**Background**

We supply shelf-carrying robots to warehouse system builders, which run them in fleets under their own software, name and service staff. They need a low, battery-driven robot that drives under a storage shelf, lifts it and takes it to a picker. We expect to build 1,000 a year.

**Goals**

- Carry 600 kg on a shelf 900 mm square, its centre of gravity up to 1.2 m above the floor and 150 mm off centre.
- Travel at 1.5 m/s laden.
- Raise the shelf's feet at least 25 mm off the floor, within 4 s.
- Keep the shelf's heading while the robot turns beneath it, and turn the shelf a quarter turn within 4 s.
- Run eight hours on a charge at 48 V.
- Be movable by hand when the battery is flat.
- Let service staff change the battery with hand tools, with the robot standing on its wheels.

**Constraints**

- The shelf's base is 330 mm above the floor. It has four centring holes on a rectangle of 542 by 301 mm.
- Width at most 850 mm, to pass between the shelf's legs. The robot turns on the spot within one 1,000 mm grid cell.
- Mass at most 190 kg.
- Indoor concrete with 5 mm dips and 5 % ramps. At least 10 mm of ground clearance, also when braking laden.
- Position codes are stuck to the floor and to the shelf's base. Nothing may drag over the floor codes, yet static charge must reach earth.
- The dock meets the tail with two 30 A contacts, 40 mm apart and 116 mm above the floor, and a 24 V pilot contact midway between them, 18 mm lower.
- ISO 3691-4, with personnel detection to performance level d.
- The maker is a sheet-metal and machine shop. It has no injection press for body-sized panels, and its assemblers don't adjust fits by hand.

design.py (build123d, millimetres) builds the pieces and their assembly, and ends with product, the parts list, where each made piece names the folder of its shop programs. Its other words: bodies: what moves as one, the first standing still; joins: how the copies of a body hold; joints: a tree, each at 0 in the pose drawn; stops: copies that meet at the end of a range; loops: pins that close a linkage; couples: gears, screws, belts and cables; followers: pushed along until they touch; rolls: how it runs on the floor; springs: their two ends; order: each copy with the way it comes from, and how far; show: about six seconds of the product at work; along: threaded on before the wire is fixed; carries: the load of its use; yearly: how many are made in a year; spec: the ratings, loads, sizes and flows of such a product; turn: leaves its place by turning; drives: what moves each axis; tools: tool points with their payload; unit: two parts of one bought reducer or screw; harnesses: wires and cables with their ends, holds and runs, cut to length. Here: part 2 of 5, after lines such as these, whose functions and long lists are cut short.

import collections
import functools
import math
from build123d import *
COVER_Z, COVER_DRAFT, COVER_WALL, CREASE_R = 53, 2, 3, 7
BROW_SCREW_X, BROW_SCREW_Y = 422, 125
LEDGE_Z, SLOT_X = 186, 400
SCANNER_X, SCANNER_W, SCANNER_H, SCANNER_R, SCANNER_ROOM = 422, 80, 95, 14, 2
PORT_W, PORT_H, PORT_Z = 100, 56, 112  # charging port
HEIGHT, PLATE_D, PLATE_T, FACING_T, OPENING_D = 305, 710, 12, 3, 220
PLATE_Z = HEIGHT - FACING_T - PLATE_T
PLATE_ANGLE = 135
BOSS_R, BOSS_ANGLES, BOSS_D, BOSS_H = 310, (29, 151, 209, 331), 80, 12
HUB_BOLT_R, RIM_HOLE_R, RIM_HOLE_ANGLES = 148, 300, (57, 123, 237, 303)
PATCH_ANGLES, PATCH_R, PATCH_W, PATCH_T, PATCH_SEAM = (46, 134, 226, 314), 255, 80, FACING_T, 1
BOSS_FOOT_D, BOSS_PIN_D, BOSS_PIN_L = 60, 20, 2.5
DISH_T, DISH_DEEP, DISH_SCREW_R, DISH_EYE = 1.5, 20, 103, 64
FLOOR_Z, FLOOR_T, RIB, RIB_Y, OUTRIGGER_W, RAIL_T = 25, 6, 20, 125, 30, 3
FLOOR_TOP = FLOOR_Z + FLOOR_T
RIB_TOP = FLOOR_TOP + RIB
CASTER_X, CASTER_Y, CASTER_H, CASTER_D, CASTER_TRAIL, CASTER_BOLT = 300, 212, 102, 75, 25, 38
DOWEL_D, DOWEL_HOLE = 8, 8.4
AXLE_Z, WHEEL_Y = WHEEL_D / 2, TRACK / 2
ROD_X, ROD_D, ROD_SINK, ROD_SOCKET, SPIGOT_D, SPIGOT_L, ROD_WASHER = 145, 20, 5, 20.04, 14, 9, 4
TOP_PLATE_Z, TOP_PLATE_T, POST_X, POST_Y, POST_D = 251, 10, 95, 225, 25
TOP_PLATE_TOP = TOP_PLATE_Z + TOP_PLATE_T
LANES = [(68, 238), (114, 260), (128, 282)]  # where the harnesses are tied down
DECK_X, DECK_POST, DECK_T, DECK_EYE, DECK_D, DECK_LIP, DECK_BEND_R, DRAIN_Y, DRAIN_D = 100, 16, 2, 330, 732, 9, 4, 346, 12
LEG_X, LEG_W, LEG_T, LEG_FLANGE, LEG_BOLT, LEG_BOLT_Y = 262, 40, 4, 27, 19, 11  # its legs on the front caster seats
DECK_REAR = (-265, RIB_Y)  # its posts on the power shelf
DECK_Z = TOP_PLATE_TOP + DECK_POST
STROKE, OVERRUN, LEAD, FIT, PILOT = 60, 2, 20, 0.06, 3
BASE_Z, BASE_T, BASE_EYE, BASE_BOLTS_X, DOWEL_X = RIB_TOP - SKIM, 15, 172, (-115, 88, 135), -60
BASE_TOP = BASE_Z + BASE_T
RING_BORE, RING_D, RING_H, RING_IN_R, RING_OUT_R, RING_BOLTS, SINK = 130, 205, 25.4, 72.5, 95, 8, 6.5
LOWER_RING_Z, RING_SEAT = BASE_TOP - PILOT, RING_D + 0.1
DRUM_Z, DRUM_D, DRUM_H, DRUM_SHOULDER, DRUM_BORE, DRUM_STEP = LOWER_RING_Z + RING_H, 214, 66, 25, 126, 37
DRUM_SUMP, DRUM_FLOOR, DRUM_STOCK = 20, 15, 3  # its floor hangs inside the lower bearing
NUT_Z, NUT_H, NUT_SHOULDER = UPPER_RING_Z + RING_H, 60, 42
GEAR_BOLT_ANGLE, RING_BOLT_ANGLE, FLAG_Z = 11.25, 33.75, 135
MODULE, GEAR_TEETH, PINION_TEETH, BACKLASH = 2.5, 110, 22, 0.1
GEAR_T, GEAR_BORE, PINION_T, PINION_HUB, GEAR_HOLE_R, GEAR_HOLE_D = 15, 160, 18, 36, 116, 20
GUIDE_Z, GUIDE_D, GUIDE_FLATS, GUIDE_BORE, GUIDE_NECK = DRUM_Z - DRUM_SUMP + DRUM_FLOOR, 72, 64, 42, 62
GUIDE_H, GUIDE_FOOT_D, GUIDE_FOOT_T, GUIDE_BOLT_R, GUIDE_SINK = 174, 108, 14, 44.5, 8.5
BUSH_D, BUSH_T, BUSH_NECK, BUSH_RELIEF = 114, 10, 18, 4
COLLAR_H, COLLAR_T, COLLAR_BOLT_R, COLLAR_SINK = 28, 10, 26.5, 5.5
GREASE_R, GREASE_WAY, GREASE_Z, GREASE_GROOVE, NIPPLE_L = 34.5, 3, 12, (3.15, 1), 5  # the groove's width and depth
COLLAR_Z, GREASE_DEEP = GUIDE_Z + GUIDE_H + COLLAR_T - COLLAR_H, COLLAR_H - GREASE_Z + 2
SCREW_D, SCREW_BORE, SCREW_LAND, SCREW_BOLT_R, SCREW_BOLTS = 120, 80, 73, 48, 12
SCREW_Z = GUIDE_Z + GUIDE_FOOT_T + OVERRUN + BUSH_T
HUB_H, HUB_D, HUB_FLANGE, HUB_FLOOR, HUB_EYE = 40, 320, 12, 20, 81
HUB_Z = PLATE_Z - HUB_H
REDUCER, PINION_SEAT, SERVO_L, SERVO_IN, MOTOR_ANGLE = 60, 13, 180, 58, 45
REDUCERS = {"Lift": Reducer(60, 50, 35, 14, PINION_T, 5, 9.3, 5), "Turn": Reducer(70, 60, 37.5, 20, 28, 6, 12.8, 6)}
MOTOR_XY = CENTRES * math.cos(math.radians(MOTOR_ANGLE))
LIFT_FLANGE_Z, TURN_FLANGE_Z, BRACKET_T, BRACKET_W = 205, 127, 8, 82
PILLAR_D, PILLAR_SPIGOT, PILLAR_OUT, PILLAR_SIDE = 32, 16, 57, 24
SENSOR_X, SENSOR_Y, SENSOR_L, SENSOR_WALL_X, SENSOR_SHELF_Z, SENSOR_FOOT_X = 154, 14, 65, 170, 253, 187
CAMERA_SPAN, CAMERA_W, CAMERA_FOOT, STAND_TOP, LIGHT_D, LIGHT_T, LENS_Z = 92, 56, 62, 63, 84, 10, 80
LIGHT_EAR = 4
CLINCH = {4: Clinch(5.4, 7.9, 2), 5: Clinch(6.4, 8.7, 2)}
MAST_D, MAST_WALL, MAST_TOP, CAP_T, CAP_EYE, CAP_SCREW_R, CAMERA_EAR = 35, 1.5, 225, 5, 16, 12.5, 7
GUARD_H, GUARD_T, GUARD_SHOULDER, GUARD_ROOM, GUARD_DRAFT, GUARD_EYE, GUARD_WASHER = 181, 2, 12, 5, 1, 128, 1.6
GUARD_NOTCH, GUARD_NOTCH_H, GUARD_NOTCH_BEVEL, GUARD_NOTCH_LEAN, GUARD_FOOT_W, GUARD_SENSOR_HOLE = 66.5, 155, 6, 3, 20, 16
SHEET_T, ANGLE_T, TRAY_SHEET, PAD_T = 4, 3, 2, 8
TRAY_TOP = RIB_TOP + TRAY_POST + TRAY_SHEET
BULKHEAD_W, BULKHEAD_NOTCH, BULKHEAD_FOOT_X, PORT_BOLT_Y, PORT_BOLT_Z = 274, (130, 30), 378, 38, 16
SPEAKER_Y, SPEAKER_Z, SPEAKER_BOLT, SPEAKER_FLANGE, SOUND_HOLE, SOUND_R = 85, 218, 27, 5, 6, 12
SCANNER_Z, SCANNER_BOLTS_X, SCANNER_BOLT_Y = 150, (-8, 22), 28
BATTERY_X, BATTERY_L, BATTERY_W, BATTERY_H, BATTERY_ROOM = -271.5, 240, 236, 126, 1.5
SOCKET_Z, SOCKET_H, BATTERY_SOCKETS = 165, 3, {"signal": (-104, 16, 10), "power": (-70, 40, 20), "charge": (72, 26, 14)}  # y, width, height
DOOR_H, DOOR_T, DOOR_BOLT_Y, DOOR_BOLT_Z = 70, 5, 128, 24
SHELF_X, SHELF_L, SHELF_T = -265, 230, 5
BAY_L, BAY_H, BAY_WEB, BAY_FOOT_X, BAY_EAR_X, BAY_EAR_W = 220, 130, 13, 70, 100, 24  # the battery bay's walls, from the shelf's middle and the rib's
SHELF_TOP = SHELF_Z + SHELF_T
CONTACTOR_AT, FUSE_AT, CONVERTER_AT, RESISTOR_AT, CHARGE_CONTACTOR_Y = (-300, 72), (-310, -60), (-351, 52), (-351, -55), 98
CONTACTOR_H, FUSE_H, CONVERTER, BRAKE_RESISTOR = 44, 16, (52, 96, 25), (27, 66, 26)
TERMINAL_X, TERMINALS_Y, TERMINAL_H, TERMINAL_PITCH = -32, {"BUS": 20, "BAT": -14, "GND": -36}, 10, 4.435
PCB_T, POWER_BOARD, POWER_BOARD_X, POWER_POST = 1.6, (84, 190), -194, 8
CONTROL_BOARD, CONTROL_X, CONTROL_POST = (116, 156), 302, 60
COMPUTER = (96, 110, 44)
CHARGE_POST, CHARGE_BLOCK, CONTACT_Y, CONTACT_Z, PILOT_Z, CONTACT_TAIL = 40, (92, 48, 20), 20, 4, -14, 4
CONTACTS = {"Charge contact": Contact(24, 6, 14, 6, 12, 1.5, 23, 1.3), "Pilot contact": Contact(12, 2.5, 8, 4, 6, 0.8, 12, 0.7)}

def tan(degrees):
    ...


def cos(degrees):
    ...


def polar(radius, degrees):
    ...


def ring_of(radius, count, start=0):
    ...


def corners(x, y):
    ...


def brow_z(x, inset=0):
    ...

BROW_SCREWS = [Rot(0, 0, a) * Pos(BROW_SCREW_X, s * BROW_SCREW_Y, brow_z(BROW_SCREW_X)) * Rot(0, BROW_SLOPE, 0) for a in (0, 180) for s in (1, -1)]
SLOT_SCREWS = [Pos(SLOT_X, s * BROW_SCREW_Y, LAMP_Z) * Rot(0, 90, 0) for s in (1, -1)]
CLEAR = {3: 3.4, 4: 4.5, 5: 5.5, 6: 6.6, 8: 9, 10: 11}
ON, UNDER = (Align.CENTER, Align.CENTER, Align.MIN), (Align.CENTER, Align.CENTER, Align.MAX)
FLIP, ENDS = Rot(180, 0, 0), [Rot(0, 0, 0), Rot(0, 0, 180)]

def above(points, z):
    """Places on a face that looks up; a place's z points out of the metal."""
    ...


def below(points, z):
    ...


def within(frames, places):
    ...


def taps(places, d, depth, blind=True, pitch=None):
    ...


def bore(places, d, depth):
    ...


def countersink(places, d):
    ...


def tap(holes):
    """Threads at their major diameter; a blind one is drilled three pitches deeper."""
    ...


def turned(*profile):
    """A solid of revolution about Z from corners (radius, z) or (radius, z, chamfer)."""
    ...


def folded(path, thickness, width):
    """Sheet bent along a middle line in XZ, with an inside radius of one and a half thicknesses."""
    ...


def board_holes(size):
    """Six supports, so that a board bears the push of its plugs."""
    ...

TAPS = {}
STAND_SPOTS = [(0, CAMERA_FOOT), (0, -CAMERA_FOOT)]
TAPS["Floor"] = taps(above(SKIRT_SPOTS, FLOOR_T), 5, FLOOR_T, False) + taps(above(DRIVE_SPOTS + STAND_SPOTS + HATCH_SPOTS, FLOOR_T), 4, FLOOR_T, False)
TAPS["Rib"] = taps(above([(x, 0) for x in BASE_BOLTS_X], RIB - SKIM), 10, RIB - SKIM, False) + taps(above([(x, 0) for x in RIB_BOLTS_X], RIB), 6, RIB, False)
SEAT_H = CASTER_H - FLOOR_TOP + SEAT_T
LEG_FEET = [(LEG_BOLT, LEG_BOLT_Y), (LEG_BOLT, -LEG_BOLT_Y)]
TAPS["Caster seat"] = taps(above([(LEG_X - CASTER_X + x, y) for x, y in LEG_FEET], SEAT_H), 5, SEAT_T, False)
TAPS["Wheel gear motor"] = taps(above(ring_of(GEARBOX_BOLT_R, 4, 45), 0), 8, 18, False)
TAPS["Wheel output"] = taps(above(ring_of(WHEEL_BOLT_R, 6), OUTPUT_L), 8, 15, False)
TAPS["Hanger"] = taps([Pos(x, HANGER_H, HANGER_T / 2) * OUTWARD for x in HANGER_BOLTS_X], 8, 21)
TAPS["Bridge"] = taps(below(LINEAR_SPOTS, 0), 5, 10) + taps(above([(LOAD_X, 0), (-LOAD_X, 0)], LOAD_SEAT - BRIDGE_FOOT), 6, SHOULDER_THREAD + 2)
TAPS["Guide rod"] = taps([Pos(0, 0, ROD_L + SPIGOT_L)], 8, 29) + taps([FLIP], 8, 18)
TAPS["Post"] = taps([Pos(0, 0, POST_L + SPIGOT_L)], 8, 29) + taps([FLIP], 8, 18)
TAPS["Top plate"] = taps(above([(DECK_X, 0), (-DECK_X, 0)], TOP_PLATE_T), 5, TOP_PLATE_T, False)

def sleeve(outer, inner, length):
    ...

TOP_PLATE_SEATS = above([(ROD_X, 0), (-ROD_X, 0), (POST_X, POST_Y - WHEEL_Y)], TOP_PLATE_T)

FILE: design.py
def make_top_plate():
    """Ties the rods to the post; the harnesses are tied to the bars between its rows of holes."""
    inner = POST_Y - WHEEL_Y - 16
    with BuildPart() as plate:
        with BuildSketch() as outline:
            Polygon((ROD_X + 24, 22), (-ROD_X - 24, 22), (-ROD_X - 24, -22), (-POST_X - 16, inner), (POST_X + 16, inner), (ROD_X + 24, -22), align=None)
            fillet(outline.vertices(), 10)
            with Locations(*[(way * x, y + beside - WHEEL_Y) for x, y in LANES for way in (1, 0, -1) for beside in (11, -11)]):
                SlotOverall(24, 10, mode=Mode.SUBTRACT)
        extrude(amount=TOP_PLATE_T)
        bore(TOP_PLATE_SEATS, SPIGOT_D, TOP_PLATE_T)
        tap(TAPS["Top plate"])
    return plate.part


LEG_H = DECK_Z - FLOOR_TOP - SEAT_H
LEG_PATH = [(LEG_FLANGE, LEG_T / 2), (0, LEG_T / 2), (0, LEG_H - LEG_T / 2), (-LEG_FLANGE, LEG_H - LEG_T / 2)]
LEG_PLACES, LEG_NUT = above([(LEG_X, CASTER_Y), (LEG_X, -CASTER_Y)], DECK_Z - LEG_H), Pos(-LEG_BOLT, 0, LEG_H - LEG_T) * FLIP
DECK_POSTS = {"Deck spacer": above(corners(DECK_X, WHEEL_Y), TOP_PLATE_TOP), "Rear deck spacer": above([(DECK_REAR[0], s * DECK_REAR[1]) for s in (1, -1)], SHELF_TOP)}
DECK_SPOTS = [(p.position.X, p.position.Y) for places in (*DECK_POSTS.values(), within(LEG_PLACES, [LEG_NUT])) for p in places]
DRAIN_SPOTS = [(0, DRAIN_Y), (0, -DRAIN_Y)]


def make_deck_leg():
    with BuildPart() as leg:
        add(folded(LEG_PATH, LEG_T, LEG_W))
        bore(above(LEG_FEET, LEG_T), CLEAR[5], LEG_T)
        bore([LEG_NUT], CLINCH[5].hole, LEG_T)
    return leg.part


def deck_body(inset, top):
    """The ring that the deck's lower face (inset 0) or its upper face (inset DECK_T) encloses, up to that height."""
    with BuildPart(mode=Mode.PRIVATE) as body:
        with BuildSketch(Plane.XZ) as section:
            with Locations((DECK_EYE / 2 + inset, inset)):
                Rectangle((DECK_D - DECK_EYE) / 2 - 2 * inset, top - inset, align=Align.MIN)
            fillet(section.vertices().group_by(Axis.Y)[0], DECK_BEND_R + DECK_T - inset)
        revolve(axis=Axis.Z)
    return body.part


def make_deck():
    """A tray under the raised plate, wider than the shell's opening. Its two lips stiffen it, and it drains outboard of the wheels."""
    with BuildPart() as deck:
        add(deck_body(0, DECK_LIP))
        add(deck_body(DECK_T, DECK_LIP), mode=Mode.SUBTRACT)
        bore(above(DECK_SPOTS, DECK_T), CLEAR[6], DECK_T)
        bore(above(DRAIN_SPOTS, DECK_T), DRAIN_D, DECK_T)
    return deck.part


# ---------------------------------------------------------------- lift and turn unit
BASE_SPOTS = [(x, s * RIB_Y) for x in BASE_BOLTS_X for s in (1, -1)]
DOWEL_SPOTS = [(DOWEL_X, RIB_Y), (DOWEL_X, -RIB_Y)]
PILLAR_SPOTS = [(MOTOR_XY + x, s * (MOTOR_XY + PILLAR_OUT)) for s in (1, -1) for x in (PILLAR_SIDE, -PILLAR_SIDE)]
PILLAR_L = {"Lift": LIFT_FLANGE_Z - BASE_TOP, "Turn": TURN_FLANGE_Z - BRACKET_T - BASE_TOP}
GUARD_SPOTS = [(x, s * y) for x, y in ((-125, 100), (156, 56)) for s in (1, -1)]
SENSOR_SPOTS = [(SENSOR_FOOT_X, 16), (SENSOR_FOOT_X, -16)]
INNER_SPOTS, OUTER_SPOTS = ring_of(RING_IN_R, RING_BOLTS), ring_of(RING_OUT_R, RING_BOLTS, RING_BOLT_ANGLE)
GEAR_SPOTS, SCREW_SPOTS = ring_of(RING_OUT_R, RING_BOLTS, GEAR_BOLT_ANGLE), ring_of(SCREW_BOLT_R, SCREW_BOLTS)
GUIDE_SPOTS, COLLAR_SPOTS = ring_of(GUIDE_BOLT_R, 8, 22.5), ring_of(COLLAR_BOLT_R, 6)
REDUCER_SPOTS = {name: ring_of(size.bolt_r, 4, 45) for name, size in REDUCERS.items()}
FLAG_PLACE = Pos(DRUM_D / 2, 0, FLAG_Z - DRUM_Z) * Rot(0, 90, 0)
SERVO_PLACES = [Pos(MOTOR_XY, MOTOR_XY, LIFT_FLANGE_Z), Pos(MOTOR_XY, -MOTOR_XY, TURN_FLANGE_Z) * FLIP]
SCREW_L = HUB_Z + PILOT - SCREW_Z
TAPS["Lift base"] = (taps(above(OUTER_SPOTS, BASE_T - PILOT), 6, BASE_T - PILOT, False)
                     + taps(above(SENSOR_SPOTS, BASE_T), 5, BASE_T, False) + taps(above(GUARD_SPOTS, BASE_T), 6, BASE_T, False))
TAPS["Drum"] = (taps(below(INNER_SPOTS, 0) + below(GEAR_SPOTS, DRUM_SHOULDER) + above(OUTER_SPOTS, DRUM_H), 6, 14)
                + taps(below(GUIDE_SPOTS, -DRUM_SUMP), 8, DRUM_FLOOR, False) + taps([FLAG_PLACE], 6, 12))
TAPS["Guide"] = taps(above(COLLAR_SPOTS, GUIDE_H), 5, 14)
NIPPLE_SEATS = above([(0, GREASE_R), (0, -GREASE_R)], COLLAR_H)
GREASE_OUTLET = Pos(0, SCREW_BORE / 2, GREASE_Z) * Rot(-90, 0, 0)
TAPS["Stop collar"] = taps(NIPPLE_SEATS, 6, NIPPLE_L + 2)
TAPS["Ball screw"] = taps(below(SCREW_SPOTS, 0) + above(SCREW_SPOTS, SCREW_L), 6, 17, False)
TAPS["Ball nut"] = taps(below(INNER_SPOTS, 0), 6, 15, False) + taps(above(GEAR_SPOTS, NUT_SHOULDER), 6, 12, False)
for unit, size in REDUCERS.items():
    TAPS[f"{unit} gear motor"] = taps(above(REDUCER_SPOTS[unit], 0), 5, 10, False)
    TAPS[f"{unit} pillar"] = taps([Pos(0, 0, PILLAR_L[unit] + PILOT), Pos(0, 0, -PILOT) * FLIP], 10, 21)
    TAPS[f"{unit} shaft"] = taps([Pos(0, 0, PINION_SEAT + size.hub_l - 0.5)], size.screw, 12, False)


def meshed(direction):
    """The angle of a pinion that stands in that direction from the gears."""
    return direction + 180 + 180 / PINION_TEETH + (direction - GEAR_BOLT_ANGLE) * GEAR_TEETH / PINION_TEETH


SHAFT_PLACES = [SERVO_PLACES[0] * Rot(0, 0, meshed(MOTOR_ANGLE)), SERVO_PLACES[1] * Rot(0, 0, -meshed(-MOTOR_ANGLE))]


def base_outline():
    ear, side = MOTOR_XY + PILLAR_OUT + 20, RIB_Y + 17
    half = [(SENSOR_FOOT_X + 12, 34), (160, 70), (160, ear), (73, ear), (63, side), (-135, side)]
    with BuildSketch(mode=Mode.PRIVATE) as outline:
        Polygon(*half, *[(x, -y) for x, y in half[::-1]], align=None)
        fillet(outline.vertices(), 10)
        Circle(BASE_EYE / 2, mode=Mode.SUBTRACT)
    return outline.sketch


def make_lift_base():
    with BuildPart() as base:
        extrude(base_outline(), amount=BASE_T)
        add(turned((0, BASE_T - PILOT), (RING_SEAT / 2, BASE_T - PILOT), (RING_SEAT / 2, BASE_T - 0.5), (RING_SEAT / 2 + 0.5, BASE_T), (0, BASE_T)), mode=Mode.SUBTRACT)
        bore(above(BASE_SPOTS, BASE_T), CLEAR[10], BASE_T)
        bore(above(DOWEL_SPOTS, BASE_T), DOWEL_HOLE, BASE_T)
        bore(above(PILLAR_SPOTS, BASE_T), PILLAR_SPIGOT, PILOT + 0.5)
        bore(below(PILLAR_SPOTS, 0), CLEAR[10], BASE_T)
        countersink(below(PILLAR_SPOTS, 0), 2.24 * 10)
        tap(TAPS["Lift base"])
    return base.part


def make_inner_ring():
    with BuildPart() as ring:
        add(turned((RING_BORE / 2, 0, 0.6), (82, 0), (82, 7), (87.5, RING_H / 2), (82, RING_H - 7), (82, RING_H), (RING_BORE / 2, RING_H, 0.6)))
        bore(below(INNER_SPOTS, 0), CLEAR[6], RING_H)
        bore(below(INNER_SPOTS, 0), 11, SINK)
    return ring.part


def make_outer_ring():
    r = RING_D / 2 - 0.01
    with BuildPart() as ring:
        add(turned((82.06, 0), (r, 0, 0.6), (r, RING_H, 0.6), (82.06, RING_H), (82.06, RING_H - 7), (87.56, RING_H / 2), (82.06, 7)))
        bore(above(OUTER_SPOTS, RING_H), CLEAR[6], RING_H)
        bore(above(OUTER_SPOTS, RING_H), 11, SINK)
    return ring.part


def drum_blank():
    spigot, neck, top, seat = (RING_BORE - 0.02) / 2, (GEAR_BORE - FIT) / 2, DRUM_H + PILOT, DRUM_FLOOR - DRUM_SUMP
    eye, ledge = GUIDE_BORE / 2 + 3, seat + GUIDE_FOOT_T - 1
    return turned((eye, -DRUM_SUMP), (spigot - 1, -DRUM_SUMP, 1), (spigot - 1, -PILOT - 1), (spigot, -PILOT), (spigot, 0), (neck, 0, 1), (neck, DRUM_SHOULDER),
                  (DRUM_D / 2, DRUM_SHOULDER, 0.5), (DRUM_D / 2, top, 0.5), (RING_D / 2, top, 0.6), (RING_D / 2, DRUM_H), (BASE_EYE / 2, DRUM_H), (BASE_EYE / 2, DRUM_STEP),
                  (DRUM_BORE / 2, DRUM_STEP, 1), (DRUM_BORE / 2, ledge), (GUIDE_FOOT_D / 2, ledge, 0.6), (GUIDE_FOOT_D / 2, seat), (eye, seat))


def drum_casting():
    """A stepped bowl, parted at its rim, with stock and draft on every face."""
    top, seat = DRUM_H + PILOT, DRUM_FLOOR - DRUM_SUMP
    outside = [(RING_BORE / 2, -DRUM_SUMP, 0), (GEAR_BORE / 2, 0, DRUM_SHOULDER), (DRUM_D / 2, DRUM_SHOULDER, top + 2 * DRUM_STOCK)]
    inside = [(BASE_EYE / 2, top, DRUM_STEP), (DRUM_BORE / 2, DRUM_STEP, seat + GUIDE_FOOT_T), (GUIDE_FOOT_D / 2, seat + GUIDE_FOOT_T, seat)]
    profile = [(r + way * (DRUM_STOCK + abs(z - start) * tan(2)), z - way * DRUM_STOCK) for way, steps in ((1, outside), (-1, inside)) for r, start, stop in steps for z in (start, stop)]
    with BuildPart(mode=Mode.PRIVATE) as casting:
        with BuildSketch(Plane.XZ) as section:
            Polygon((0, profile[0][1]), *profile, (0, profile[-1][1]), align=None)
            fillet([v for v in section.vertices() if v.X > 1 and v.Y < top], 3)
        revolve(axis=Axis.Z)
    return casting.part


def make_drum():
    """The rotary carrier: it turns on the lower bearing and carries the guide and the nut's bearing."""
    with BuildPart() as drum:
        add(drum_blank())
        tap(TAPS["Drum"])
    return drum.part


def teeth(count):
    """An involute outline of 20 degrees with a tooth on +X."""
    pitch = MODULE * count / 2
    base, root, tip = pitch * cos(20), pitch - 1.25 * MODULE, pitch + MODULE
    involute = lambda r: math.degrees(math.tan(math.acos(base / r)) - math.acos(base / r))
    half = lambda r: 90 / count - math.degrees(BACKLASH / (2 * pitch)) + involute(pitch) - involute(max(r, base))
    radii = (max(base, root), pitch, tip)
    edges = []
    for middle in (k * 360 / count for k in range(count)):
        for way in (1, -1):
            edges.append(Edge.make_three_point_arc(*[polar(r, middle + way * half(r)) for r in radii]))
            if root < base:
                edges.append(Edge.make_line(*[polar(r, middle + way * half(r)) for r in (root, base)]))
        edges.append(Edge.make_three_point_arc(*[polar(tip, middle + way * half(tip)) for way in (-1, 0, 1)]))
        edges.append(Edge.make_three_point_arc(*[polar(root, middle + a) for a in (half(root), 180 / count, 360 / count - half(root))]))
    return Face(Wire(edges))


def make_gear():
    with BuildPart() as gear:
        extrude(teeth(GEAR_TEETH), amount=GEAR_T, dir=(0, 0, 1))
        bore([Pos(0, 0, GEAR_T)], GEAR_BORE, GEAR_T)
        bore(above(ring_of(RING_OUT_R, RING_BOLTS), GEAR_T), CLEAR[6], GEAR_T)
        bore(above(ring_of(RING_OUT_R, RING_BOLTS), GEAR_T), 11, SINK)
        bore(above(ring_of(GEAR_HOLE_R, 2 * RING_BOLTS, GEAR_BOLT_ANGLE), GEAR_T), GEAR_HOLE_D, GEAR_T)
    return gear.part


def pinion(name):
    size = REDUCERS[name]
    with BuildPart() as wheel:
        extrude(teeth(PINION_TEETH), amount=PINION_T, dir=(0, 0, 1))
        Cylinder(PINION_HUB / 2, size.hub_l, align=ON)
        bore([Pos(0, 0, size.hub_l)], size.shaft, size.hub_l)
        countersink([Pos(0, 0, size.hub_l), FLIP], size.shaft + 1)
        Box(size.key_top, size.key, size.hub_l, align=(Align.MIN, Align.CENTER, Align.MIN), mode=Mode.SUBTRACT)
    return wheel.part


def make_pinion():
    return pinion("Lift")


def make_turn_pinion():
    return pinion("Turn")


GUIDE_SHOULDER = COLLAR_Z - GUIDE_Z - 1


def guide_blank(stock=0):
    """As turned, with that stock for grinding on its barrel."""
    foot, barrel, neck = (GUIDE_FOOT_D - FIT) / 2, (GUIDE_D - FIT) / 2 + stock, (GUIDE_NECK - FIT) / 2
    return turned((GUIDE_BORE / 2, 0), (foot, 0, 1), (foot, GUIDE_FOOT_T, 0.5), (barrel, GUIDE_FOOT_T), (barrel, GUIDE_SHOULDER, 1 + stock),
                  (neck, GUIDE_SHOULDER), (neck, GUIDE_H, 0.6), (GUIDE_BORE / 2, GUIDE_H))


def make_guide():
    """Keeps the screw upright; its two flats let it rise but not turn in the drum."""
    with BuildPart() as guide:
        add(guide_blank())
        with Locations(*[end * Pos(0, (GUIDE_FLATS - FIT) / 2, GUIDE_FOOT_T) for end in ENDS]):
            Box(GUIDE_D, GUIDE_D, GUIDE_H, align=(Align.CENTER, Align.MIN, Align.MIN), mode=Mode.SUBTRACT)
        bore(above(GUIDE_SPOTS, GUIDE_FOOT_T), CLEAR[8], GUIDE_FOOT_T)
        bore(above(GUIDE_SPOTS, GUIDE_FOOT_T), 15, GUIDE_SINK)
        tap(TAPS["Guide"])
    return guide.part


BUSH_CORNERS = corners(math.sqrt(GUIDE_D**2 - GUIDE_FLATS**2) / 2, GUIDE_FLATS / 2)


def bush_opening():
    with BuildSketch(mode=Mode.PRIVATE) as opening:
        Circle(GUIDE_D / 2)
        Rectangle(2 * GUIDE_D, GUIDE_FLATS, mode=Mode.INTERSECT)
    return opening.sketch


def bush_blank():
    neck, eye = (SCREW_BORE - FIT) / 2, GUIDE_FLATS / 2 - 2
    return turned((eye, 0), (BUSH_D / 2, 0, 1), (BUSH_D / 2, BUSH_T, 0.5), (neck, BUSH_T), (neck, BUSH_T + BUSH_NECK, 0.6), (eye, BUSH_T + BUSH_NECK))


def make_guide_bush():
    """The lower bearing, close on the guide all round; drilled reliefs clear the guide's four edges."""
    with BuildPart() as bush:
        add(bush_blank())
        extrude(bush_opening(), amount=BUSH_T + BUSH_NECK, mode=Mode.SUBTRACT)
        bore(below(BUSH_CORNERS, 0), BUSH_RELIEF, BUSH_T + BUSH_NECK)
        bore(below(SCREW_SPOTS, 0), CLEAR[6], BUSH_T)
        bore(below(SCREW_SPOTS, 0), 10.5, SINK)
    return bush.part


def collar_blank():
    rim, roof = (SCREW_BORE - FIT) / 2, COLLAR_H - COLLAR_T
    return turned((GUIDE_NECK / 2, 0, 0.6), (rim, 0, 0.6), (rim, COLLAR_H, 1), (GUIDE_BORE / 2, COLLAR_H), (GUIDE_BORE / 2, roof), (GUIDE_NECK / 2, roof))


def make_stop_collar():
    """The upper bearing, on the guide's head: the screw's bore slides on it, and the land in that bore ends the stroke under it.
    Two grease nipples lie under the dish: one feeds the groove in its rim, the other the guide, down to the lower bearing."""
    with BuildPart() as collar:
        add(collar_blank())
        bore(above(COLLAR_SPOTS, COLLAR_H), CLEAR[5], COLLAR_T)
        bore(above(COLLAR_SPOTS, COLLAR_H), 9, COLLAR_SINK)
        with Locations((0, 0, GREASE_Z - GREASE_GROOVE[0] / 2)):
            add(sleeve(SCREW_BORE, SCREW_BORE - 2 * GREASE_GROOVE[1], GREASE_GROOVE[0]), mode=Mode.SUBTRACT)
        tap(TAPS["Stop collar"])
        bore(NIPPLE_SEATS[:1], GREASE_WAY, GREASE_DEEP)
        bore(NIPPLE_SEATS[1:], GREASE_WAY, COLLAR_H)
        bore([GREASE_OUTLET], GREASE_WAY - 1, SCREW_BORE / 2 - GREASE_R)
    return collar.part


def make_grease_nipple():
    """Funnel type, DIN 3405 A, M6."""
    with BuildPart() as nipple:
        with BuildSketch():
            RegularPolygon(3.5, 6, major_radius=False)
        extrude(amount=3)
        add(turned((0, -NIPPLE_L), (3, -NIPPLE_L, 0.6), (3, 0), (0, 0)))
        countersink([Pos(0, 0, 3)], 5)
    return nipple.part


def make_ball_screw():
    land = COLLAR_Z - STROKE - OVERRUN - SCREW_Z
    with BuildPart() as screw:
        add(turned((SCREW_BORE / 2, 0, 0.6), (SCREW_D / 2, 0, 1), (SCREW_D / 2, SCREW_L, 1), (SCREW_BORE / 2, SCREW_L, 0.6),
                   (SCREW_BORE / 2, land), (SCREW_LAND / 2, land), (SCREW_LAND / 2, land - 10), (SCREW_BORE / 2, land - 14)))
        tap(TAPS["Ball screw"])
    return screw.part


def make_ball_nut():
    eye, spigot, neck = SCREW_D / 2 + 0.03, (RING_BORE - 0.02) / 2, (GEAR_BORE - FIT) / 2
    with BuildPart() as nut:
        add(turned((eye, -PILOT), (spigot, -PILOT, 0.6), (spigot, 0), (neck, 0), (neck, NUT_SHOULDER - 12), (105, NUT_SHOULDER - 12), (105, NUT_SHOULDER), (neck, NUT_SHOULDER), (neck, NUT_H, 1), (eye, NUT_H, 1)))
        bore(above(OUTER_SPOTS, NUT_SHOULDER), 12, 12)  # the bearing's screws and their key pass here
        tap(TAPS["Ball nut"])
    return nut.part


def make_servo_gear_motor(name):
    """Right-angle planetary reducer with its servo motor along X and its shaft along Z."""
    size = REDUCERS[name]
    neck = size.shaft / 2 + 2.05
    with BuildPart() as unit:
        for width, length in ((REDUCER, SERVO_IN + REDUCER / 2), (size.flange, 26)):
            with BuildSketch() as section:
                Rectangle(width, width)
                chamfer(section.vertices(), 4)
            extrude(amount=-length)
        Cylinder((size.pilot - FIT) / 2, PILOT, align=ON)
        for start, end, width, edge in ((25, 52, 54, 12), (52, 60, 60, 3), (60, 150, 58, 8), (150, SERVO_L, 56, 12)):
            with BuildSketch(Plane.YZ.offset(start)) as section:
                with Locations((0, -SERVO_IN)):
                    Rectangle(width, width)
                chamfer(section.vertices(), edge)
            extrude(amount=end - start)
        add(turned((0, PILOT), (neck, PILOT), (neck, -9.95), (neck + 4, -9.95), (neck + 4, -25.05), (0, -25.05)), mode=Mode.SUBTRACT)
        tap(TAPS[f"{name} gear motor"])
    return unit.part


def make_servo_shaft(name):
    size = REDUCERS[name]
    r, neck, end = size.shaft / 2 - 0.01, size.shaft / 2 + 2, PINION_SEAT + size.hub_l - 0.5
    with BuildPart() as shaft:
        add(turned((0, -25), (neck + 4, -25), (neck + 4, -10), (neck, -10), (neck, PINION_SEAT), (r, PINION_SEAT), (r, end, 0.5), (0, end)))
        with Locations((size.key_top - 0.3, 0, PINION_SEAT + 1)):
            Box(size.key, size.key - 0.02, size.hub_l - 3, align=(Align.MAX, Align.CENTER, Align.MIN))
        tap(TAPS[f"{name} shaft"])
    return shaft.part


BRACKET_FEET = below([(PILLAR_OUT, PILLAR_SIDE), (PILLAR_OUT, -PILLAR_SIDE)], 0)
BRACKET_SINKS = {"Lift": above(REDUCER_SPOTS["Lift"], BRACKET_T), "Turn": below(REDUCER_SPOTS["Turn"], 0)}


def bracket_outline():
    with BuildSketch(mode=Mode.PRIVATE) as outline:
        with Locations((-38, 0)):
            Rectangle(38 + PILLAR_OUT + 17, BRACKET_W, align=(Align.MIN, Align.CENTER))
        chamfer(outline.vertices(), 10)
    return outline.sketch


def motor_bracket(name):
    """The reducer's pilot and the pillars' seats are bored together, as are the bearing's and the pillars' in the base: no mesh needs setting."""
    with BuildPart() as bracket:
        extrude(bracket_outline(), amount=BRACKET_T)
        bore([FLIP], REDUCERS[name].pilot, BRACKET_T)
        bore(BRACKET_FEET, PILLAR_SPIGOT, PILOT + 0.5)
        bore(BRACKET_FEET, CLEAR[10], BRACKET_T)
        bore(BRACKET_SINKS[name], CLEAR[5], BRACKET_T)
        countersink(BRACKET_SINKS[name], 2.24 * 5)
    return bracket.part


def make_lift_bracket():
    return motor_bracket("Lift")


def make_turn_bracket():
    return motor_bracket("Turn")


def motor_pillar(name):
    spigot, length = (PILLAR_SPIGOT - FIT / 2) / 2, PILLAR_L[name]
    with BuildPart() as bar:
        add(turned((0, -PILOT), (spigot, -PILOT, 0.5), (spigot, 0), (PILLAR_D / 2, 0, 0.5), (PILLAR_D / 2, length, 0.5), (spigot, length), (spigot, length + PILOT, 0.5), (0, length + PILOT)))
        tap(TAPS[f"{name} pillar"])
    return bar.part


def make_lift_pillar():
    return motor_pillar("Lift")


def make_turn_pillar():
    return motor_pillar("Turn")


def guard_outline(room):
    """Round the nut's gear and its pinion, so far from their tips."""
    with BuildSketch(mode=Mode.PRIVATE) as outline:
        Circle(MODULE * (GEAR_TEETH + 2) / 2 + room)
        with Locations((MOTOR_XY, MOTOR_XY)):
            Circle(MODULE * (PINION_TEETH + 2) / 2 + room)
        fillet(outline.vertices().sort_by_distance((*polar(MODULE * GEAR_TEETH / 2, MOTOR_ANGLE), 0))[:2], 20 - room)
    return outline.sketch


def guard_body(inset):
    with BuildPart(mode=Mode.PRIVATE) as body:
        extrude(guard_outline(GUARD_ROOM + GUARD_T - inset), amount=GUARD_H - inset)
        draft([f for f in body.faces() if abs(f.normal_at().Z) < 0.5], Plane.XY, GUARD_DRAFT)
        fillet(body.faces().sort_by(Axis.Z)[-1].edges(), GUARD_SHOULDER - inset)
    return body.part


def guard_flange():
    """The rim with its four feet."""
    room = GUARD_ROOM + GUARD_T + 1.5
    with BuildSketch(mode=Mode.PRIVATE) as flange:
        add(guard_outline(room))
        for x, y in GUARD_SPOTS:
            SlotCenterPoint((0.9 * x, 0.9 * y), (x, y), GUARD_FOOT_W)
        rim = MODULE * (GEAR_TEETH + 2) / 2 + room
        fillet([v for v in flange.vertices() if abs(math.hypot(v.X, v.Y) - rim) < 0.1 and min(math.dist((v.X, v.Y), spot) for spot in GUARD_SPOTS) < 24], 6)
    return flange.sketch


GUARD_SENSOR_SEAT = Pos(MODULE * (GEAR_TEETH + 2) / 2 + GUARD_ROOM + GUARD_T, 0, FLAG_Z - BASE_TOP) * Rot(0, 90, 0)


def guard_notches():
    with BuildPart(mode=Mode.PRIVATE) as notches:
        with BuildSketch():
            with Locations(*[(GUARD_NOTCH + MOTOR_XY / 2, s * (GUARD_NOTCH + MOTOR_XY / 2)) for s in (1, -1)]):
                Rectangle(MOTOR_XY, MOTOR_XY)
        extrude(amount=GUARD_NOTCH_H, taper=GUARD_NOTCH_LEAN)
        chamfer(notches.edges().group_by(Axis.Z)[-1], GUARD_NOTCH_BEVEL)
    return notches.part


def guard_moulding():
    with BuildPart(mode=Mode.PRIVATE) as moulding:
        extrude(guard_flange(), amount=GUARD_T)
        add(guard_body(0))
        chamfer(moulding.edges(Select.NEW).group_by(Axis.Z)[-1], GUARD_T / 2)
        add([guard_body(GUARD_T), guard_notches()], mode=Mode.SUBTRACT)
        bore(above(GUARD_SPOTS, GUARD_T), CLEAR[6] + 0.4, GUARD_T)
    return moulding.part


def make_gear_guard():
    """A bell that stands on the lift base round both gears, and keeps hands and dust from them; it is notched for the two reducers."""
    with BuildPart() as guard:
        add(guard_moulding())
        bore([Pos(0, 0, GUARD_H)], GUARD_EYE, GUARD_T)
        bore([GUARD_SENSOR_SEAT], GUARD_SENSOR_HOLE, GUARD_ROOM)
    return guard.part


SENSOR_H = SENSOR_SHELF_Z - BASE_TOP
SENSOR_PATH = [(SENSOR_X - 11, SENSOR_H - ANGLE_T / 2), (SENSOR_WALL_X, SENSOR_H - ANGLE_T / 2), (SENSOR_WALL_X, ANGLE_T / 2), (SENSOR_FOOT_X + 10, ANGLE_T / 2)]
SENSOR_SEATS = [*above([(SENSOR_X, SENSOR_Y), (SENSOR_X, -SENSOR_Y)], SENSOR_H), Pos(SENSOR_WALL_X - ANGLE_T / 2, 0, FLAG_Z - BASE_TOP) * Rot(0, -90, 0)]
SENSOR_TIP_Z, ZERO_TIP_X = PLATE_Z - HUB_FLANGE - OVERRUN - 1, DRUM_D / 2 + 8
TAPS["Sensor bracket"] = taps(SENSOR_SEATS, 12, ANGLE_T, False, 1)


def make_sensor_bracket():
    with BuildPart() as bracket:
        add(folded(SENSOR_PATH, ANGLE_T, 60))
        with BuildSketch(Plane.YZ.offset(SENSOR_WALL_X)):
            with Locations((0, 112)):
                RectangleRounded(40, 50, 8)
        extrude(amount=ANGLE_T, both=True, mode=Mode.SUBTRACT)
        bore(above(SENSOR_SPOTS, ANGLE_T), CLEAR[5], ANGLE_T)
        tap(TAPS["Sensor bracket"])
    return bracket.part


def make_sensor():
    """M12 barrel with its sensing face at the origin."""
    return turned((0, 0), (6, 0, 0.6), (6, -SENSOR_L, 1.5), (0, -SENSOR_L))


# ---------------------------------------------------------------- plate
BOSS_SPOTS, RIM_SPOTS = [polar(BOSS_R, a) for a in BOSS_ANGLES], [polar(RIM_HOLE_R, a) for a in RIM_HOLE_ANGLES]
HUB_SPOTS, DISH_SPOTS = ring_of(HUB_BOLT_R, 4), ring_of(DISH_SCREW_R, 6)
HUB_LIP, HUB_SEAT_SPOTS = 2, ring_of(SCREW_BOLT_R, SCREW_BOLTS, -PLATE_ANGLE)
PLATE_PLACE = Pos(0, 0, PLATE_Z) * Rot(0, 0, PLATE_ANGLE)
TAPS["Hub"] = taps(above(HUB_SPOTS, HUB_H), 8, HUB_FLANGE, False) + taps(above(DISH_SPOTS, HUB_H + HUB_LIP), 3, 8)
BOSS_SEAT = PLATE_T - BOSS_PIN_L - 0.5
TAPS["Plate"] = taps(above(RIM_SPOTS, PLATE_T), 10, PLATE_T, False) + taps(below(BOSS_SPOTS, 0), 6, BOSS_SEAT, False)  # for lifting eyes and bosses


def hub_casting():
    """A flanged bowl, parted under its flange, with stock on the faces that are milled; its floor thickens toward the screw."""
    under, top = HUB_H - HUB_FLANGE, HUB_H + HUB_LIP + 2
    return turned((66, 0), (103, 2, 2), (108, under, 4), (HUB_D / 2, under), (HUB_D / 2 - 1, top), (97, top), (94, HUB_FLOOR - 3, 4), (66, HUB_FLOOR),
                  (HUB_EYE / 2 - 3, HUB_FLOOR), (HUB_EYE / 2 - 2, 0))


def make_hub():
    lip = OPENING_D / 2 - 0.15
    with BuildPart() as hub:
        add(hub_casting())
        add(turned((HUB_EYE / 2, 0), (HUB_D, 0), (HUB_D, HUB_H), (lip, HUB_H), (lip, HUB_H + HUB_LIP, 0.5), (HUB_EYE / 2, HUB_H + HUB_LIP)), mode=Mode.INTERSECT)
        bore([FLIP], SCREW_D + 0.1, PILOT)
        bore(above(HUB_SEAT_SPOTS, HUB_FLOOR), 10.5, SINK)
        bore(above(HUB_SEAT_SPOTS, HUB_FLOOR), CLEAR[6], HUB_FLOOR)
        tap(TAPS["Hub"])
    return hub.part

def make_plate():
    with BuildPart() as plate:
        Cylinder(PLATE_D / 2, PLATE_T, align=ON)
        bore([Pos(0, 0, PLATE_T)], OPENING_D, PLATE_T)
        bore(above(HUB_SPOTS, PLATE_T), CLEAR[8], PLATE_T)
        bore(above(HUB_SPOTS, PLATE_T), 14, 7)
        bore(above(BOSS_SPOTS, PLATE_T), BOSS_PIN_D, PLATE_T - BOSS_SEAT)
        tap(TAPS["Plate"])
    return plate.part


def make_facing():
    with BuildPart() as facing:
        with BuildSketch():
            Circle(PLATE_D / 2)
            Circle(OPENING_D / 2, mode=Mode.SUBTRACT)
            with Locations(*BOSS_SPOTS):
                Circle(BOSS_FOOT_D / 2 + 1, mode=Mode.SUBTRACT)
            with Locations(*HUB_SPOTS, *RIM_SPOTS):
                Circle(7.5, mode=Mode.SUBTRACT)
            with Locations(*[Rot(0, 0, a) * Pos(PATCH_R + 60, 0) for a in PATCH_ANGLES]):
                RectangleRounded(120 + 2 * PATCH_SEAM, PATCH_W + 2 * PATCH_SEAM, 4 + PATCH_SEAM, mode=Mode.SUBTRACT)
        extrude(amount=FACING_T)
    return facing.part


def make_patch():
    with BuildPart() as patch:
        with BuildSketch():
            with Locations((60, 0)):
                RectangleRounded(120, PATCH_W, 4)
            with Locations((-PATCH_R, 0)):
                Circle(PLATE_D / 2, mode=Mode.INTERSECT)
        extrude(amount=PATCH_T)
    return patch.part


def make_boss():
    pin, top = BOSS_PIN_D / 2 - 0.1, FACING_T + BOSS_H
    with BuildPart() as boss:
        add(turned((0, -BOSS_PIN_L), (pin, -BOSS_PIN_L, 0.6), (pin, 0), (BOSS_FOOT_D / 2, 0), (BOSS_FOOT_D / 2, FACING_T), (BOSS_D / 2, FACING_T), (BOSS_D / 2, FACING_T + 3), (30, top - 3.5), (18, top), (0, top)))
        bore([Pos(0, 0, top)], CLEAR[6], top + BOSS_PIN_L)
        bore([Pos(0, 0, top)], 11, SINK)
    return boss.part


DISH_R = OPENING_D / 2 - 1


def dish_body(lift, reach):
    """All that lies above the dish's lower face (lift 0) or its upper face (lift DISH_T)."""
    shift = lift * 0.55
    with BuildPart(mode=Mode.PRIVATE) as body:
        with BuildSketch(Plane.XZ) as section:
            Polygon((0, lift - DISH_DEEP), (83 - shift, lift - DISH_DEEP), (95 - shift, lift), (reach, lift), (reach, lift + 12), (0, lift + 12), align=None)
            fillet(section.vertices().sort_by_distance((83, -DISH_DEEP, 0))[0], 6 - lift)
            fillet(section.vertices().sort_by_distance((95, 0, 0))[0], 2 + lift)
        revolve(axis=Axis.Z)
    return body.part


def make_dish():
    with BuildPart() as dish:
        add(dish_body(0, DISH_R))
        add(dish_body(DISH_T, DISH_R + 1), mode=Mode.SUBTRACT)
        bore([Pos(0, 0, 0)], DISH_EYE, DISH_DEEP)
        bore(above(DISH_SPOTS, DISH_T), CLEAR[3], DISH_T)
    return dish.part


def make_window():
    with BuildPart() as window:
        Cylinder(DISH_EYE / 2 + 8, 2, align=ON)
    return window.part


# ---------------------------------------------------------------- cameras
STAND_H, STAND_LEG = STAND_TOP - FLOOR_TOP, (CAMERA_SPAN + TRAY_SHEET) / 2
STAND_PATH = [(-CAMERA_FOOT - 9, 1), (-STAND_LEG, 1), (-STAND_LEG, STAND_H - 1), (STAND_LEG, STAND_H - 1), (STAND_LEG, 1), (CAMERA_FOOT + 9, 1)]
CAMERA_Z, LIGHT_SPOTS = STAND_TOP - TRAY_SHEET, corners(18, 30)
CAP_SPOTS = [(0, CAP_SCREW_R), (0, -CAP_SCREW_R)]
TAPS["Mast cap"] = taps(above(CAP_SPOTS, CAP_T), 3, CAP_T, False)


def make_camera_stand():
    with BuildPart() as stand:
        add(folded(STAND_PATH, TRAY_SHEET, CAMERA_W))
        bore([Pos(0, 0, STAND_H)], MAST_D - 2 * MAST_WALL, TRAY_SHEET)
        bore(above([(y, x) for x, y in STAND_SPOTS], TRAY_SHEET), CLEAR[4], TRAY_SHEET)
        bore(above([(y, x) for x, y in LIGHT_SPOTS], STAND_H), CLINCH[4].hole, TRAY_SHEET)
    return stand.part


def make_camera_mast():
    return sleeve(MAST_D, MAST_D - 2 * MAST_WALL, MAST_TOP - CAP_T - STAND_TOP)


def make_mast_cap():
    with BuildPart() as cap:
        add(sleeve(MAST_D, CAP_EYE, CAP_T))
        tap(TAPS["Mast cap"])
    return cap.part


def make_floor_camera():
    """Its barrel stands up in the mast and sees 134 mm of floor through the ring light.
    It goes in and out from below, through the floor's eye; an open notch passes the other camera's cable."""
    lens, throat = LENS_Z - CAMERA_Z, MAST_D / 2 - MAST_WALL - 0.3
    with BuildPart() as camera:
        add(turned((0, lens), (7, lens), (throat - 0.7, 1), (throat, -1), (26, -LIGHT_T), (LIGHT_D / 2, -LIGHT_T, 1), (LIGHT_D / 2, 0), (throat, 0), (throat, 4),
                   (10, lens), (10, lens + 40, 1), (0, lens + 40)))
        with Locations((9, 0, -LIGHT_T)):
            Box(LIGHT_D, 8, LIGHT_T + lens, align=(Align.MIN, Align.CENTER, Align.MIN), mode=Mode.SUBTRACT)
        bore(below(LIGHT_SPOTS, -LIGHT_T), CLEAR[4], LIGHT_T)
        bore(below(LIGHT_SPOTS, -LIGHT_T), 8.5, LIGHT_T - LIGHT_EAR)
    return camera.part


def make_shelf_camera():
    """No wider than the mast, so that the lift unit passes over it."""
    with BuildPart() as camera:
        add(turned((0, 0), (MAST_D / 2, 0), (MAST_D / 2, 24, 1), (9, 24), (8, 19), (7, 19), (7, 25, 1), (0, 25)))
        bore(above(CAP_SPOTS, 24), 6.5, 24 - CAMERA_EAR)
        bore(above(CAP_SPOTS, CAMERA_EAR), CLEAR[3], CAMERA_EAR)
    return camera.part


# ---------------------------------------------------------------- electrics
BULKHEAD_X = SLOT_X - COVER_WALL
BULKHEAD_PLACE = Pos(BULKHEAD_X, 0, RIB_TOP)
FORWARD = Rot(0, 90, 0)
BULKHEAD_PATH = [(BULKHEAD_FOOT_X - 10 - BULKHEAD_X, SHEET_T / 2), (-SHEET_T / 2, SHEET_T / 2),
                 *[(x - BULKHEAD_X, brow_z(x, COVER_WALL + SHEET_T / 2) - RIB_TOP) for x in (BULKHEAD_X - SHEET_T / 2, BROW_SCREW_X + 8)]]
BULKHEAD_FEET = above([(BULKHEAD_FOOT_X - BULKHEAD_X, s * RIB_Y) for s in (1, -1)], SHEET_T)
PORT_SEATS = [Pos(BULKHEAD_X, y, PORT_Z + z) * FORWARD for y, z in corners(PORT_BOLT_Y, PORT_BOLT_Z)]
SPEAKER_PLACE = Pos(BULKHEAD_X - SHEET_T, SPEAKER_Y, SPEAKER_Z) * Rot(0, -90, 0)
SPEAKER_SEATS = within([SPEAKER_PLACE], above(corners(SPEAKER_BOLT, SPEAKER_BOLT), 0))
DOOR_SEATS = [Pos(BULKHEAD_X, y, PORT_Z + z) * FORWARD for y, z in corners(DOOR_BOLT_Y, DOOR_BOLT_Z)]
COVER_SEATS = [p * Pos(0, 0, -COVER_WALL) for p in BROW_SCREWS[:2] + SLOT_SCREWS]
TAPS["Bulkhead"] = taps(within([BULKHEAD_PLACE.inverse()], COVER_SEATS + PORT_SEATS + SPEAKER_SEATS), 4, SHEET_T, False)
TAPS["Rear bulkhead"] = [hole for seats, d in ((COVER_SEATS, 4), (DOOR_SEATS, 5)) for hole in taps(within([BULKHEAD_PLACE.inverse()], seats), d, SHEET_T, False)]


def bulkhead_blank():
    """A wall on a foot, with two ears bent over for the brow's screws."""
    with BuildPart(mode=Mode.PRIVATE) as wall:
        add(folded(BULKHEAD_PATH, SHEET_T, BULKHEAD_W))
        with BuildSketch(Plane.YZ):
            with Locations((0, BULKHEAD_PATH[2][1])):
                RectangleRounded(*BULKHEAD_NOTCH, 2)
        extrude(amount=BULKHEAD_W, both=True, mode=Mode.SUBTRACT)
        with BuildSketch(Plane.YZ.offset(SHEET_T)):
            with Locations((0, BULKHEAD_PATH[3][1])):
                Rectangle(*BULKHEAD_NOTCH)
        extrude(amount=BULKHEAD_W, mode=Mode.SUBTRACT)
    return wall.part


def make_bulkhead():
    """Carries the brow, the nose, the scanner and the speaker."""
    with BuildPart() as bulkhead:
        add(bulkhead_blank())
        with BuildSketch(Plane.YZ):
            with Locations((SPEAKER_Y, SPEAKER_Z - RIB_TOP)):
                Circle(26)
            with Locations((92, 78), (-92, 78)):
                RectangleRounded(60, 104, 10)
            with Locations((0, 82)):
                RectangleRounded(54, 96, 10)
            with Locations((0, SCANNER_Z + SCANNER_H / 2 - RIB_TOP)):
                RectangleRounded(SCANNER_W + 2 * SCANNER_ROOM, SCANNER_H + 2 * SCANNER_ROOM, 3)
        extrude(amount=-SHEET_T, mode=Mode.SUBTRACT)
        bore(BULKHEAD_FEET, CLEAR[6], SHEET_T)
        tap(TAPS["Bulkhead"])
    return bulkhead.part


def make_rear_bulkhead():
    """Carries the brow and the tail; with the tail and the door off, the battery slides out through it."""
    with BuildPart() as bulkhead:
        add(bulkhead_blank())
        with BuildSketch(Plane.YZ):
            with Locations((0, TRAY_TOP + BATTERY_H / 2 - RIB_TOP + 0.5)):
                RectangleRounded(BATTERY_W + 2 * BATTERY_ROOM, BATTERY_H + 2 * BATTERY_ROOM, 4)
            with Locations((0, 184)):
                RectangleRounded(130, 36, 10)
        extrude(amount=-SHEET_T, mode=Mode.SUBTRACT)
        bore(BULKHEAD_FEET, CLEAR[6], SHEET_T)
        tap(TAPS["Rear bulkhead"])
    return bulkhead.part


SCANNER_PATH = [(ANGLE_T / 2, PORT_Z - PORT_BOLT_Z - 10 - SCANNER_Z), (ANGLE_T / 2, -ANGLE_T / 2), (SCANNER_X + 32 - BULKHEAD_X, -ANGLE_T / 2)]
SCANNER_SPOTS = [(x, s * SCANNER_BOLT_Y) for x in SCANNER_BOLTS_X for s in (1, -1)]
TAPS["Scanner"] = taps(below(SCANNER_SPOTS, 0), 5, 8, False)


def make_scanner_bracket():
    with BuildPart() as bracket:
        add(folded(SCANNER_PATH, ANGLE_T, 2 * PORT_BOLT_Y + 20))
        with BuildSketch(Plane.YZ):
            with Locations((0, -33)):
                RectangleRounded(44, 36, 8)
            with Locations(*[(y, PORT_Z + z - SCANNER_Z) for y, z in corners(PORT_BOLT_Y, PORT_BOLT_Z)]):
                Circle(CLEAR[5] / 2)
        extrude(amount=ANGLE_T, mode=Mode.SUBTRACT)
        bore(above([(SCANNER_X - BULKHEAD_X + x, y) for x, y in SCANNER_SPOTS], 0), CLEAR[5], ANGLE_T)
    return bracket.part


def make_scanner():
    """In the outline of a UAM-05LP; its beam sweeps the slot 217 mm above the floor."""
    with BuildPart() as scanner:
        Box(SCANNER_W, SCANNER_W, 44, align=ON)
        fillet(scanner.edges().filter_by(Axis.Z), SCANNER_R)
        add(turned((0, 44), (36, 44), (36, 48, 1), (29, 48), (33, 86), (35, 86), (35, SCANNER_H, 3), (0, SCANNER_H)))
        tap(TAPS["Scanner"])
    return scanner.part


def make_speaker():
    with BuildPart() as speaker:
        with BuildSketch():
            RectangleRounded(66, 66, 6)
        extrude(amount=SPEAKER_FLANGE)
        add(turned((0, SPEAKER_FLANGE), (29, SPEAKER_FLANGE), (17, 15), (17, 26, 1), (0, 26)))
        add(turned((0, 0), (25, 0), (8, 10), (0, 8)), mode=Mode.SUBTRACT)
        bore(above(corners(SPEAKER_BOLT, SPEAKER_BOLT), SPEAKER_FLANGE), CLEAR[4], SPEAKER_FLANGE)
    return speaker.part


DOOR_PLACE = ENDS[1] * Pos(BULKHEAD_X, 0, PORT_Z) * Plane.YZ.location
CHARGE_PLACE = DOOR_PLACE * Pos(0, 0, DOOR_T + CHARGE_POST)
CONTACT_SPOTS = {"Charge contact": [(CONTACT_Y, CONTACT_Z), (-CONTACT_Y, CONTACT_Z)], "Pilot contact": [(0, PILOT_Z)]}
CONTACT_BACK = Pos(0, 0, -CONTACT_TAIL) * FLIP
CONTACTOR_EARS, CONTACTOR_POLES = [(0, 25), (0, -25)], [(10, 0), (-10, 0)]
DOOR_EARS = [(x - CHARGE_CONTACTOR_Y, y) for x, y in CONTACTOR_EARS]
TAPS |= {name: taps([CONTACT_BACK], size.screw, size.screw + 6) for name, size in CONTACTS.items()}
TAPS["Battery door"] = taps(above(corners(PORT_BOLT_Y, PORT_BOLT_Z) + DOOR_EARS, DOOR_T), 4, DOOR_T, False)


def make_battery_door():
    """Presses the battery against the tray's lip, and carries the charging contacts with their contactor."""
    with BuildPart() as door:
        with BuildSketch():
            RectangleRounded(BULKHEAD_W, DOOR_H, 6)
        extrude(amount=DOOR_T)
        bore(above(corners(DOOR_BOLT_Y, DOOR_BOLT_Z), DOOR_T), CLEAR[5], DOOR_T)
        tap(TAPS["Battery door"])
    return door.part


def make_charge_block():
    with BuildPart() as block:
        Box(*CHARGE_BLOCK, align=ON)
        for name, size in CONTACTS.items():
            bore(above(CONTACT_SPOTS[name], CHARGE_BLOCK[2]), size.pin, CHARGE_BLOCK[2])
            countersink(above(CONTACT_SPOTS[name], CHARGE_BLOCK[2]), size.pin + 1.2)
        bore(above(corners(PORT_BOLT_Y, PORT_BOLT_Z), CHARGE_BLOCK[2]), CLEAR[4], CHARGE_BLOCK[2])
    return block.part


def contact_blank(name):
    size = CONTACTS[name]
    pin, seat = size.pin / 2 + 0.04, CHARGE_BLOCK[2]
    return turned((0, -CONTACT_TAIL), (pin, -CONTACT_TAIL, 0.6), (pin, seat), (size.d / 2, seat), (size.d / 2, seat + size.head, 1), (0, seat + size.head))


def contact(name):
    """Pressed into the block; a clip behind keeps it there when the plastic is warm."""
    size = CONTACTS[name]
    with BuildPart() as stud:
        add(contact_blank(name))
        add(FLIP * sleeve(size.d, size.groove, size.width), mode=Mode.SUBTRACT)
        tap(TAPS[name])
    return stud.part


def make_charge_contact():
    return contact("Charge contact")


def make_pilot_contact():
    """Shorter than the other two: it makes last and breaks first."""
    return contact("Pilot contact")


def make_contact_clip(name):
    size = CONTACTS[name]
    with BuildPart() as clip:
        add(sleeve(size.clip, size.groove, size.clip_t))
        Box(size.groove, size.groove * 5 / 6, 3, align=(Align.MIN, Align.CENTER, Align.CENTER), mode=Mode.SUBTRACT)
    return clip.part


TRAY_SPOTS, SHELF_SPOTS = ([(SHELF_X + x, y) for x, y in corners(reach, RIB_Y)] for reach in (BAY_FOOT_X, BAY_EAR_X))
TRAY_LIP = (BATTERY_L + TRAY_SHEET) / 2
BATTERY_TRAY_PATH = [(20 - BATTERY_L / 2, 1), (TRAY_LIP, 1), (TRAY_LIP, 40)]


def make_battery_tray():
    with BuildPart() as tray:
        add(folded(BATTERY_TRAY_PATH, TRAY_SHEET, BULKHEAD_W))
        with BuildSketch():
            with Locations((10, 0)):
                RectangleRounded(BATTERY_L - 90, BATTERY_W - 70, 15)
        extrude(amount=TRAY_SHEET, mode=Mode.SUBTRACT)
        bore(above([(x - BATTERY_X, y) for x, y in TRAY_SPOTS], TRAY_SHEET), CLEAR[6], TRAY_SHEET)
    return tray.part


BAY_EDGE = BATTERY_W / 2 + BATTERY_ROOM / 2 - RIB_Y
BAY_PATH = [(BAY_EDGE, TRAY_SHEET / 2), (BAY_WEB, TRAY_SHEET / 2), (BAY_WEB, BAY_H - TRAY_SHEET / 2), (-BAY_EAR_W / 2, BAY_H - TRAY_SHEET / 2)]
BAY_PLACES = [Pos(SHELF_X, s * RIB_Y, TRAY_TOP) * Rot(0, 0, 90 * s) for s in (1, -1)]
BAY_NUTS = below([(0, BAY_EAR_X), (0, -BAY_EAR_X)], BAY_H - TRAY_SHEET)


def make_bay_wall():
    """A side of the battery's bay: its foot guides the battery, and its two ears carry the power shelf; the driver reaches the foot's screws between them."""
    with BuildPart() as wall:
        add(folded(BAY_PATH, TRAY_SHEET, BAY_L))
        with BuildSketch(Plane.YZ):
            with Locations((0, BAY_H)):
                RectangleRounded(BAY_L - 2 * BAY_EAR_W, 24, 4)
        extrude(amount=BAY_EAR_W, both=True, mode=Mode.SUBTRACT)
        bore(above([(0, BAY_FOOT_X), (0, -BAY_FOOT_X)], TRAY_SHEET), CLEAR[6], TRAY_SHEET)
        bore(BAY_NUTS, CLINCH[5].hole, TRAY_SHEET)
    return wall.part


def make_battery():
    """Its handle and its three touch-safe sockets face the tail."""
    with BuildPart() as battery:
        Box(BATTERY_L, BATTERY_W, BATTERY_H, align=ON)
        fillet(battery.edges(), 4)
        for y, width, height in BATTERY_SOCKETS.values():
            with Locations((-BATTERY_L / 2, y, SOCKET_Z - TRAY_TOP)):
                Box(2 * SOCKET_H, width, height)
        with BuildSketch(Plane.XY.offset(SOCKET_Z - TRAY_TOP)):
            with Locations((-BATTERY_L / 2, 0)):
                RectangleRounded(60, 94, 12)
                RectangleRounded(48, 82, 6, mode=Mode.SUBTRACT)
        extrude(amount=6, both=True)
    return battery.part


def make_battery_pad():
    """Drawn free; the door squeezes it by 30 % onto the battery."""
    with BuildPart() as pad:
        with BuildSketch():
            RectangleRounded(24, 200, 5)
        extrude(amount=PAD_T)
    return pad.part


POWER_SPOTS = [(POWER_BOARD_X + x, y) for x, y in board_holes(POWER_BOARD)]
FUSE_EARS, FUSE_POLES = [(0, 33), (0, -33)], [(0, 15), (0, -15)]
CONVERTER_EARS, RESISTOR_EARS = [(0, 54), (0, -54)], [(18.5, 17.5), (-18.5, -17.5)]
SWITCHGEAR_SPOTS = [(at[0] + x, at[1] + y) for at, ears in ((CONTACTOR_AT, CONTACTOR_EARS), (FUSE_AT, FUSE_EARS), (CONVERTER_AT, CONVERTER_EARS), (RESISTOR_AT, RESISTOR_EARS)) for x, y in ears]
TAPS["Power shelf"] = (taps(above([(x - SHELF_X, y) for x, y in POWER_SPOTS], SHELF_T), 3, SHELF_T, False)
                       + taps(above([(x - SHELF_X, y) for x, y in SWITCHGEAR_SPOTS], SHELF_T), 4, SHELF_T, False)
                       + taps(above([(DECK_REAR[0] - SHELF_X, s * DECK_REAR[1]) for s in (1, -1)], SHELF_T), 5, SHELF_T, False))
TAPS["Contactor"] = taps(above(CONTACTOR_POLES, CONTACTOR_H), 5, 10, False)
TAPS["Main fuse"] = taps(above(FUSE_POLES, FUSE_H), 5, 10, False)
TAPS["Power terminal"] = taps([Pos(0, 0, TERMINAL_H)], 5, TERMINAL_H - 1, False)


def make_power_shelf():
    """Roofs the battery's bay, carries the switchgear, and cools the converter and the brake resistor."""
    with BuildPart() as shelf:
        with BuildSketch():
            RectangleRounded(SHELF_L, BULKHEAD_W, 8)
            with Locations(*corners(38, RIB_Y)):
                SlotOverall(54, 8, mode=Mode.SUBTRACT)
            with Locations((POWER_BOARD_X - SHELF_X, 0)):
                RectangleRounded(POWER_BOARD[0] - 32, POWER_BOARD[1] - 30, 10, mode=Mode.SUBTRACT)
        extrude(amount=SHELF_T)
        bore(above([(x - SHELF_X, y) for x, y in SHELF_SPOTS], SHELF_T), CLEAR[5] + 0.5, SHELF_T)
        tap(TAPS["Power shelf"])
    return shelf.part


def make_converter():
    width, length, height = CONVERTER
    with BuildPart() as converter:
        Box(width, length, height - 6, align=ON)
        Box(width - 24, length + 24, 4, align=ON)
        with GridLocations(7, 0, 8, 1):
            Box(2, length, height, align=ON)
        bore(above(CONVERTER_EARS, 4), CLEAR[4], 4)
    return converter.part


def make_brake_resistor():
    width, length, height = BRAKE_RESISTOR
    with BuildPart() as resistor:
        Box(width, length, height, align=ON)
        chamfer(resistor.edges().filter_by(Axis.Y).group_by(Axis.Z)[-1], 5)
        Box(width + 20, length, 4, align=ON)
        bore(above(RESISTOR_EARS, 4), CLEAR[4], 4)
    return resistor.part


def make_power_terminal():
    with BuildPart() as terminal:
        Box(10.6, 10.6, TERMINAL_H, align=ON)
        with GridLocations(TERMINAL_PITCH, TERMINAL_PITCH, 3, 3):
            Cylinder(0.8, 2.5, align=UNDER)
        tap(TAPS["Power terminal"])
    return terminal.part


def make_contactor():
    with BuildPart() as contactor:
        with BuildSketch():
            SlotOverall(62, 16, rotation=90)
        extrude(amount=4)
        Cylinder(19, CONTACTOR_H - 3, align=ON)
        with Locations(*CONTACTOR_POLES):
            Cylinder(5.5, CONTACTOR_H, align=ON)
        bore(above(CONTACTOR_EARS, 4), CLEAR[4], 4)
        tap(TAPS["Contactor"])
    return contactor.part


def make_main_fuse():
    with BuildPart() as holder:
        Box(20, 78, 4, align=ON)
        Box(20, 50, FUSE_H, align=ON)
        Box(12, 14, FUSE_H + 5, align=ON)
        bore(above(FUSE_EARS, 4), CLEAR[4], 4)
        tap(TAPS["Main fuse"])
    return holder.part


CONTROL_HOLES = board_holes(CONTROL_BOARD)
COMPUTER_SPOTS = corners(30, COMPUTER[1] / 2 + 7)
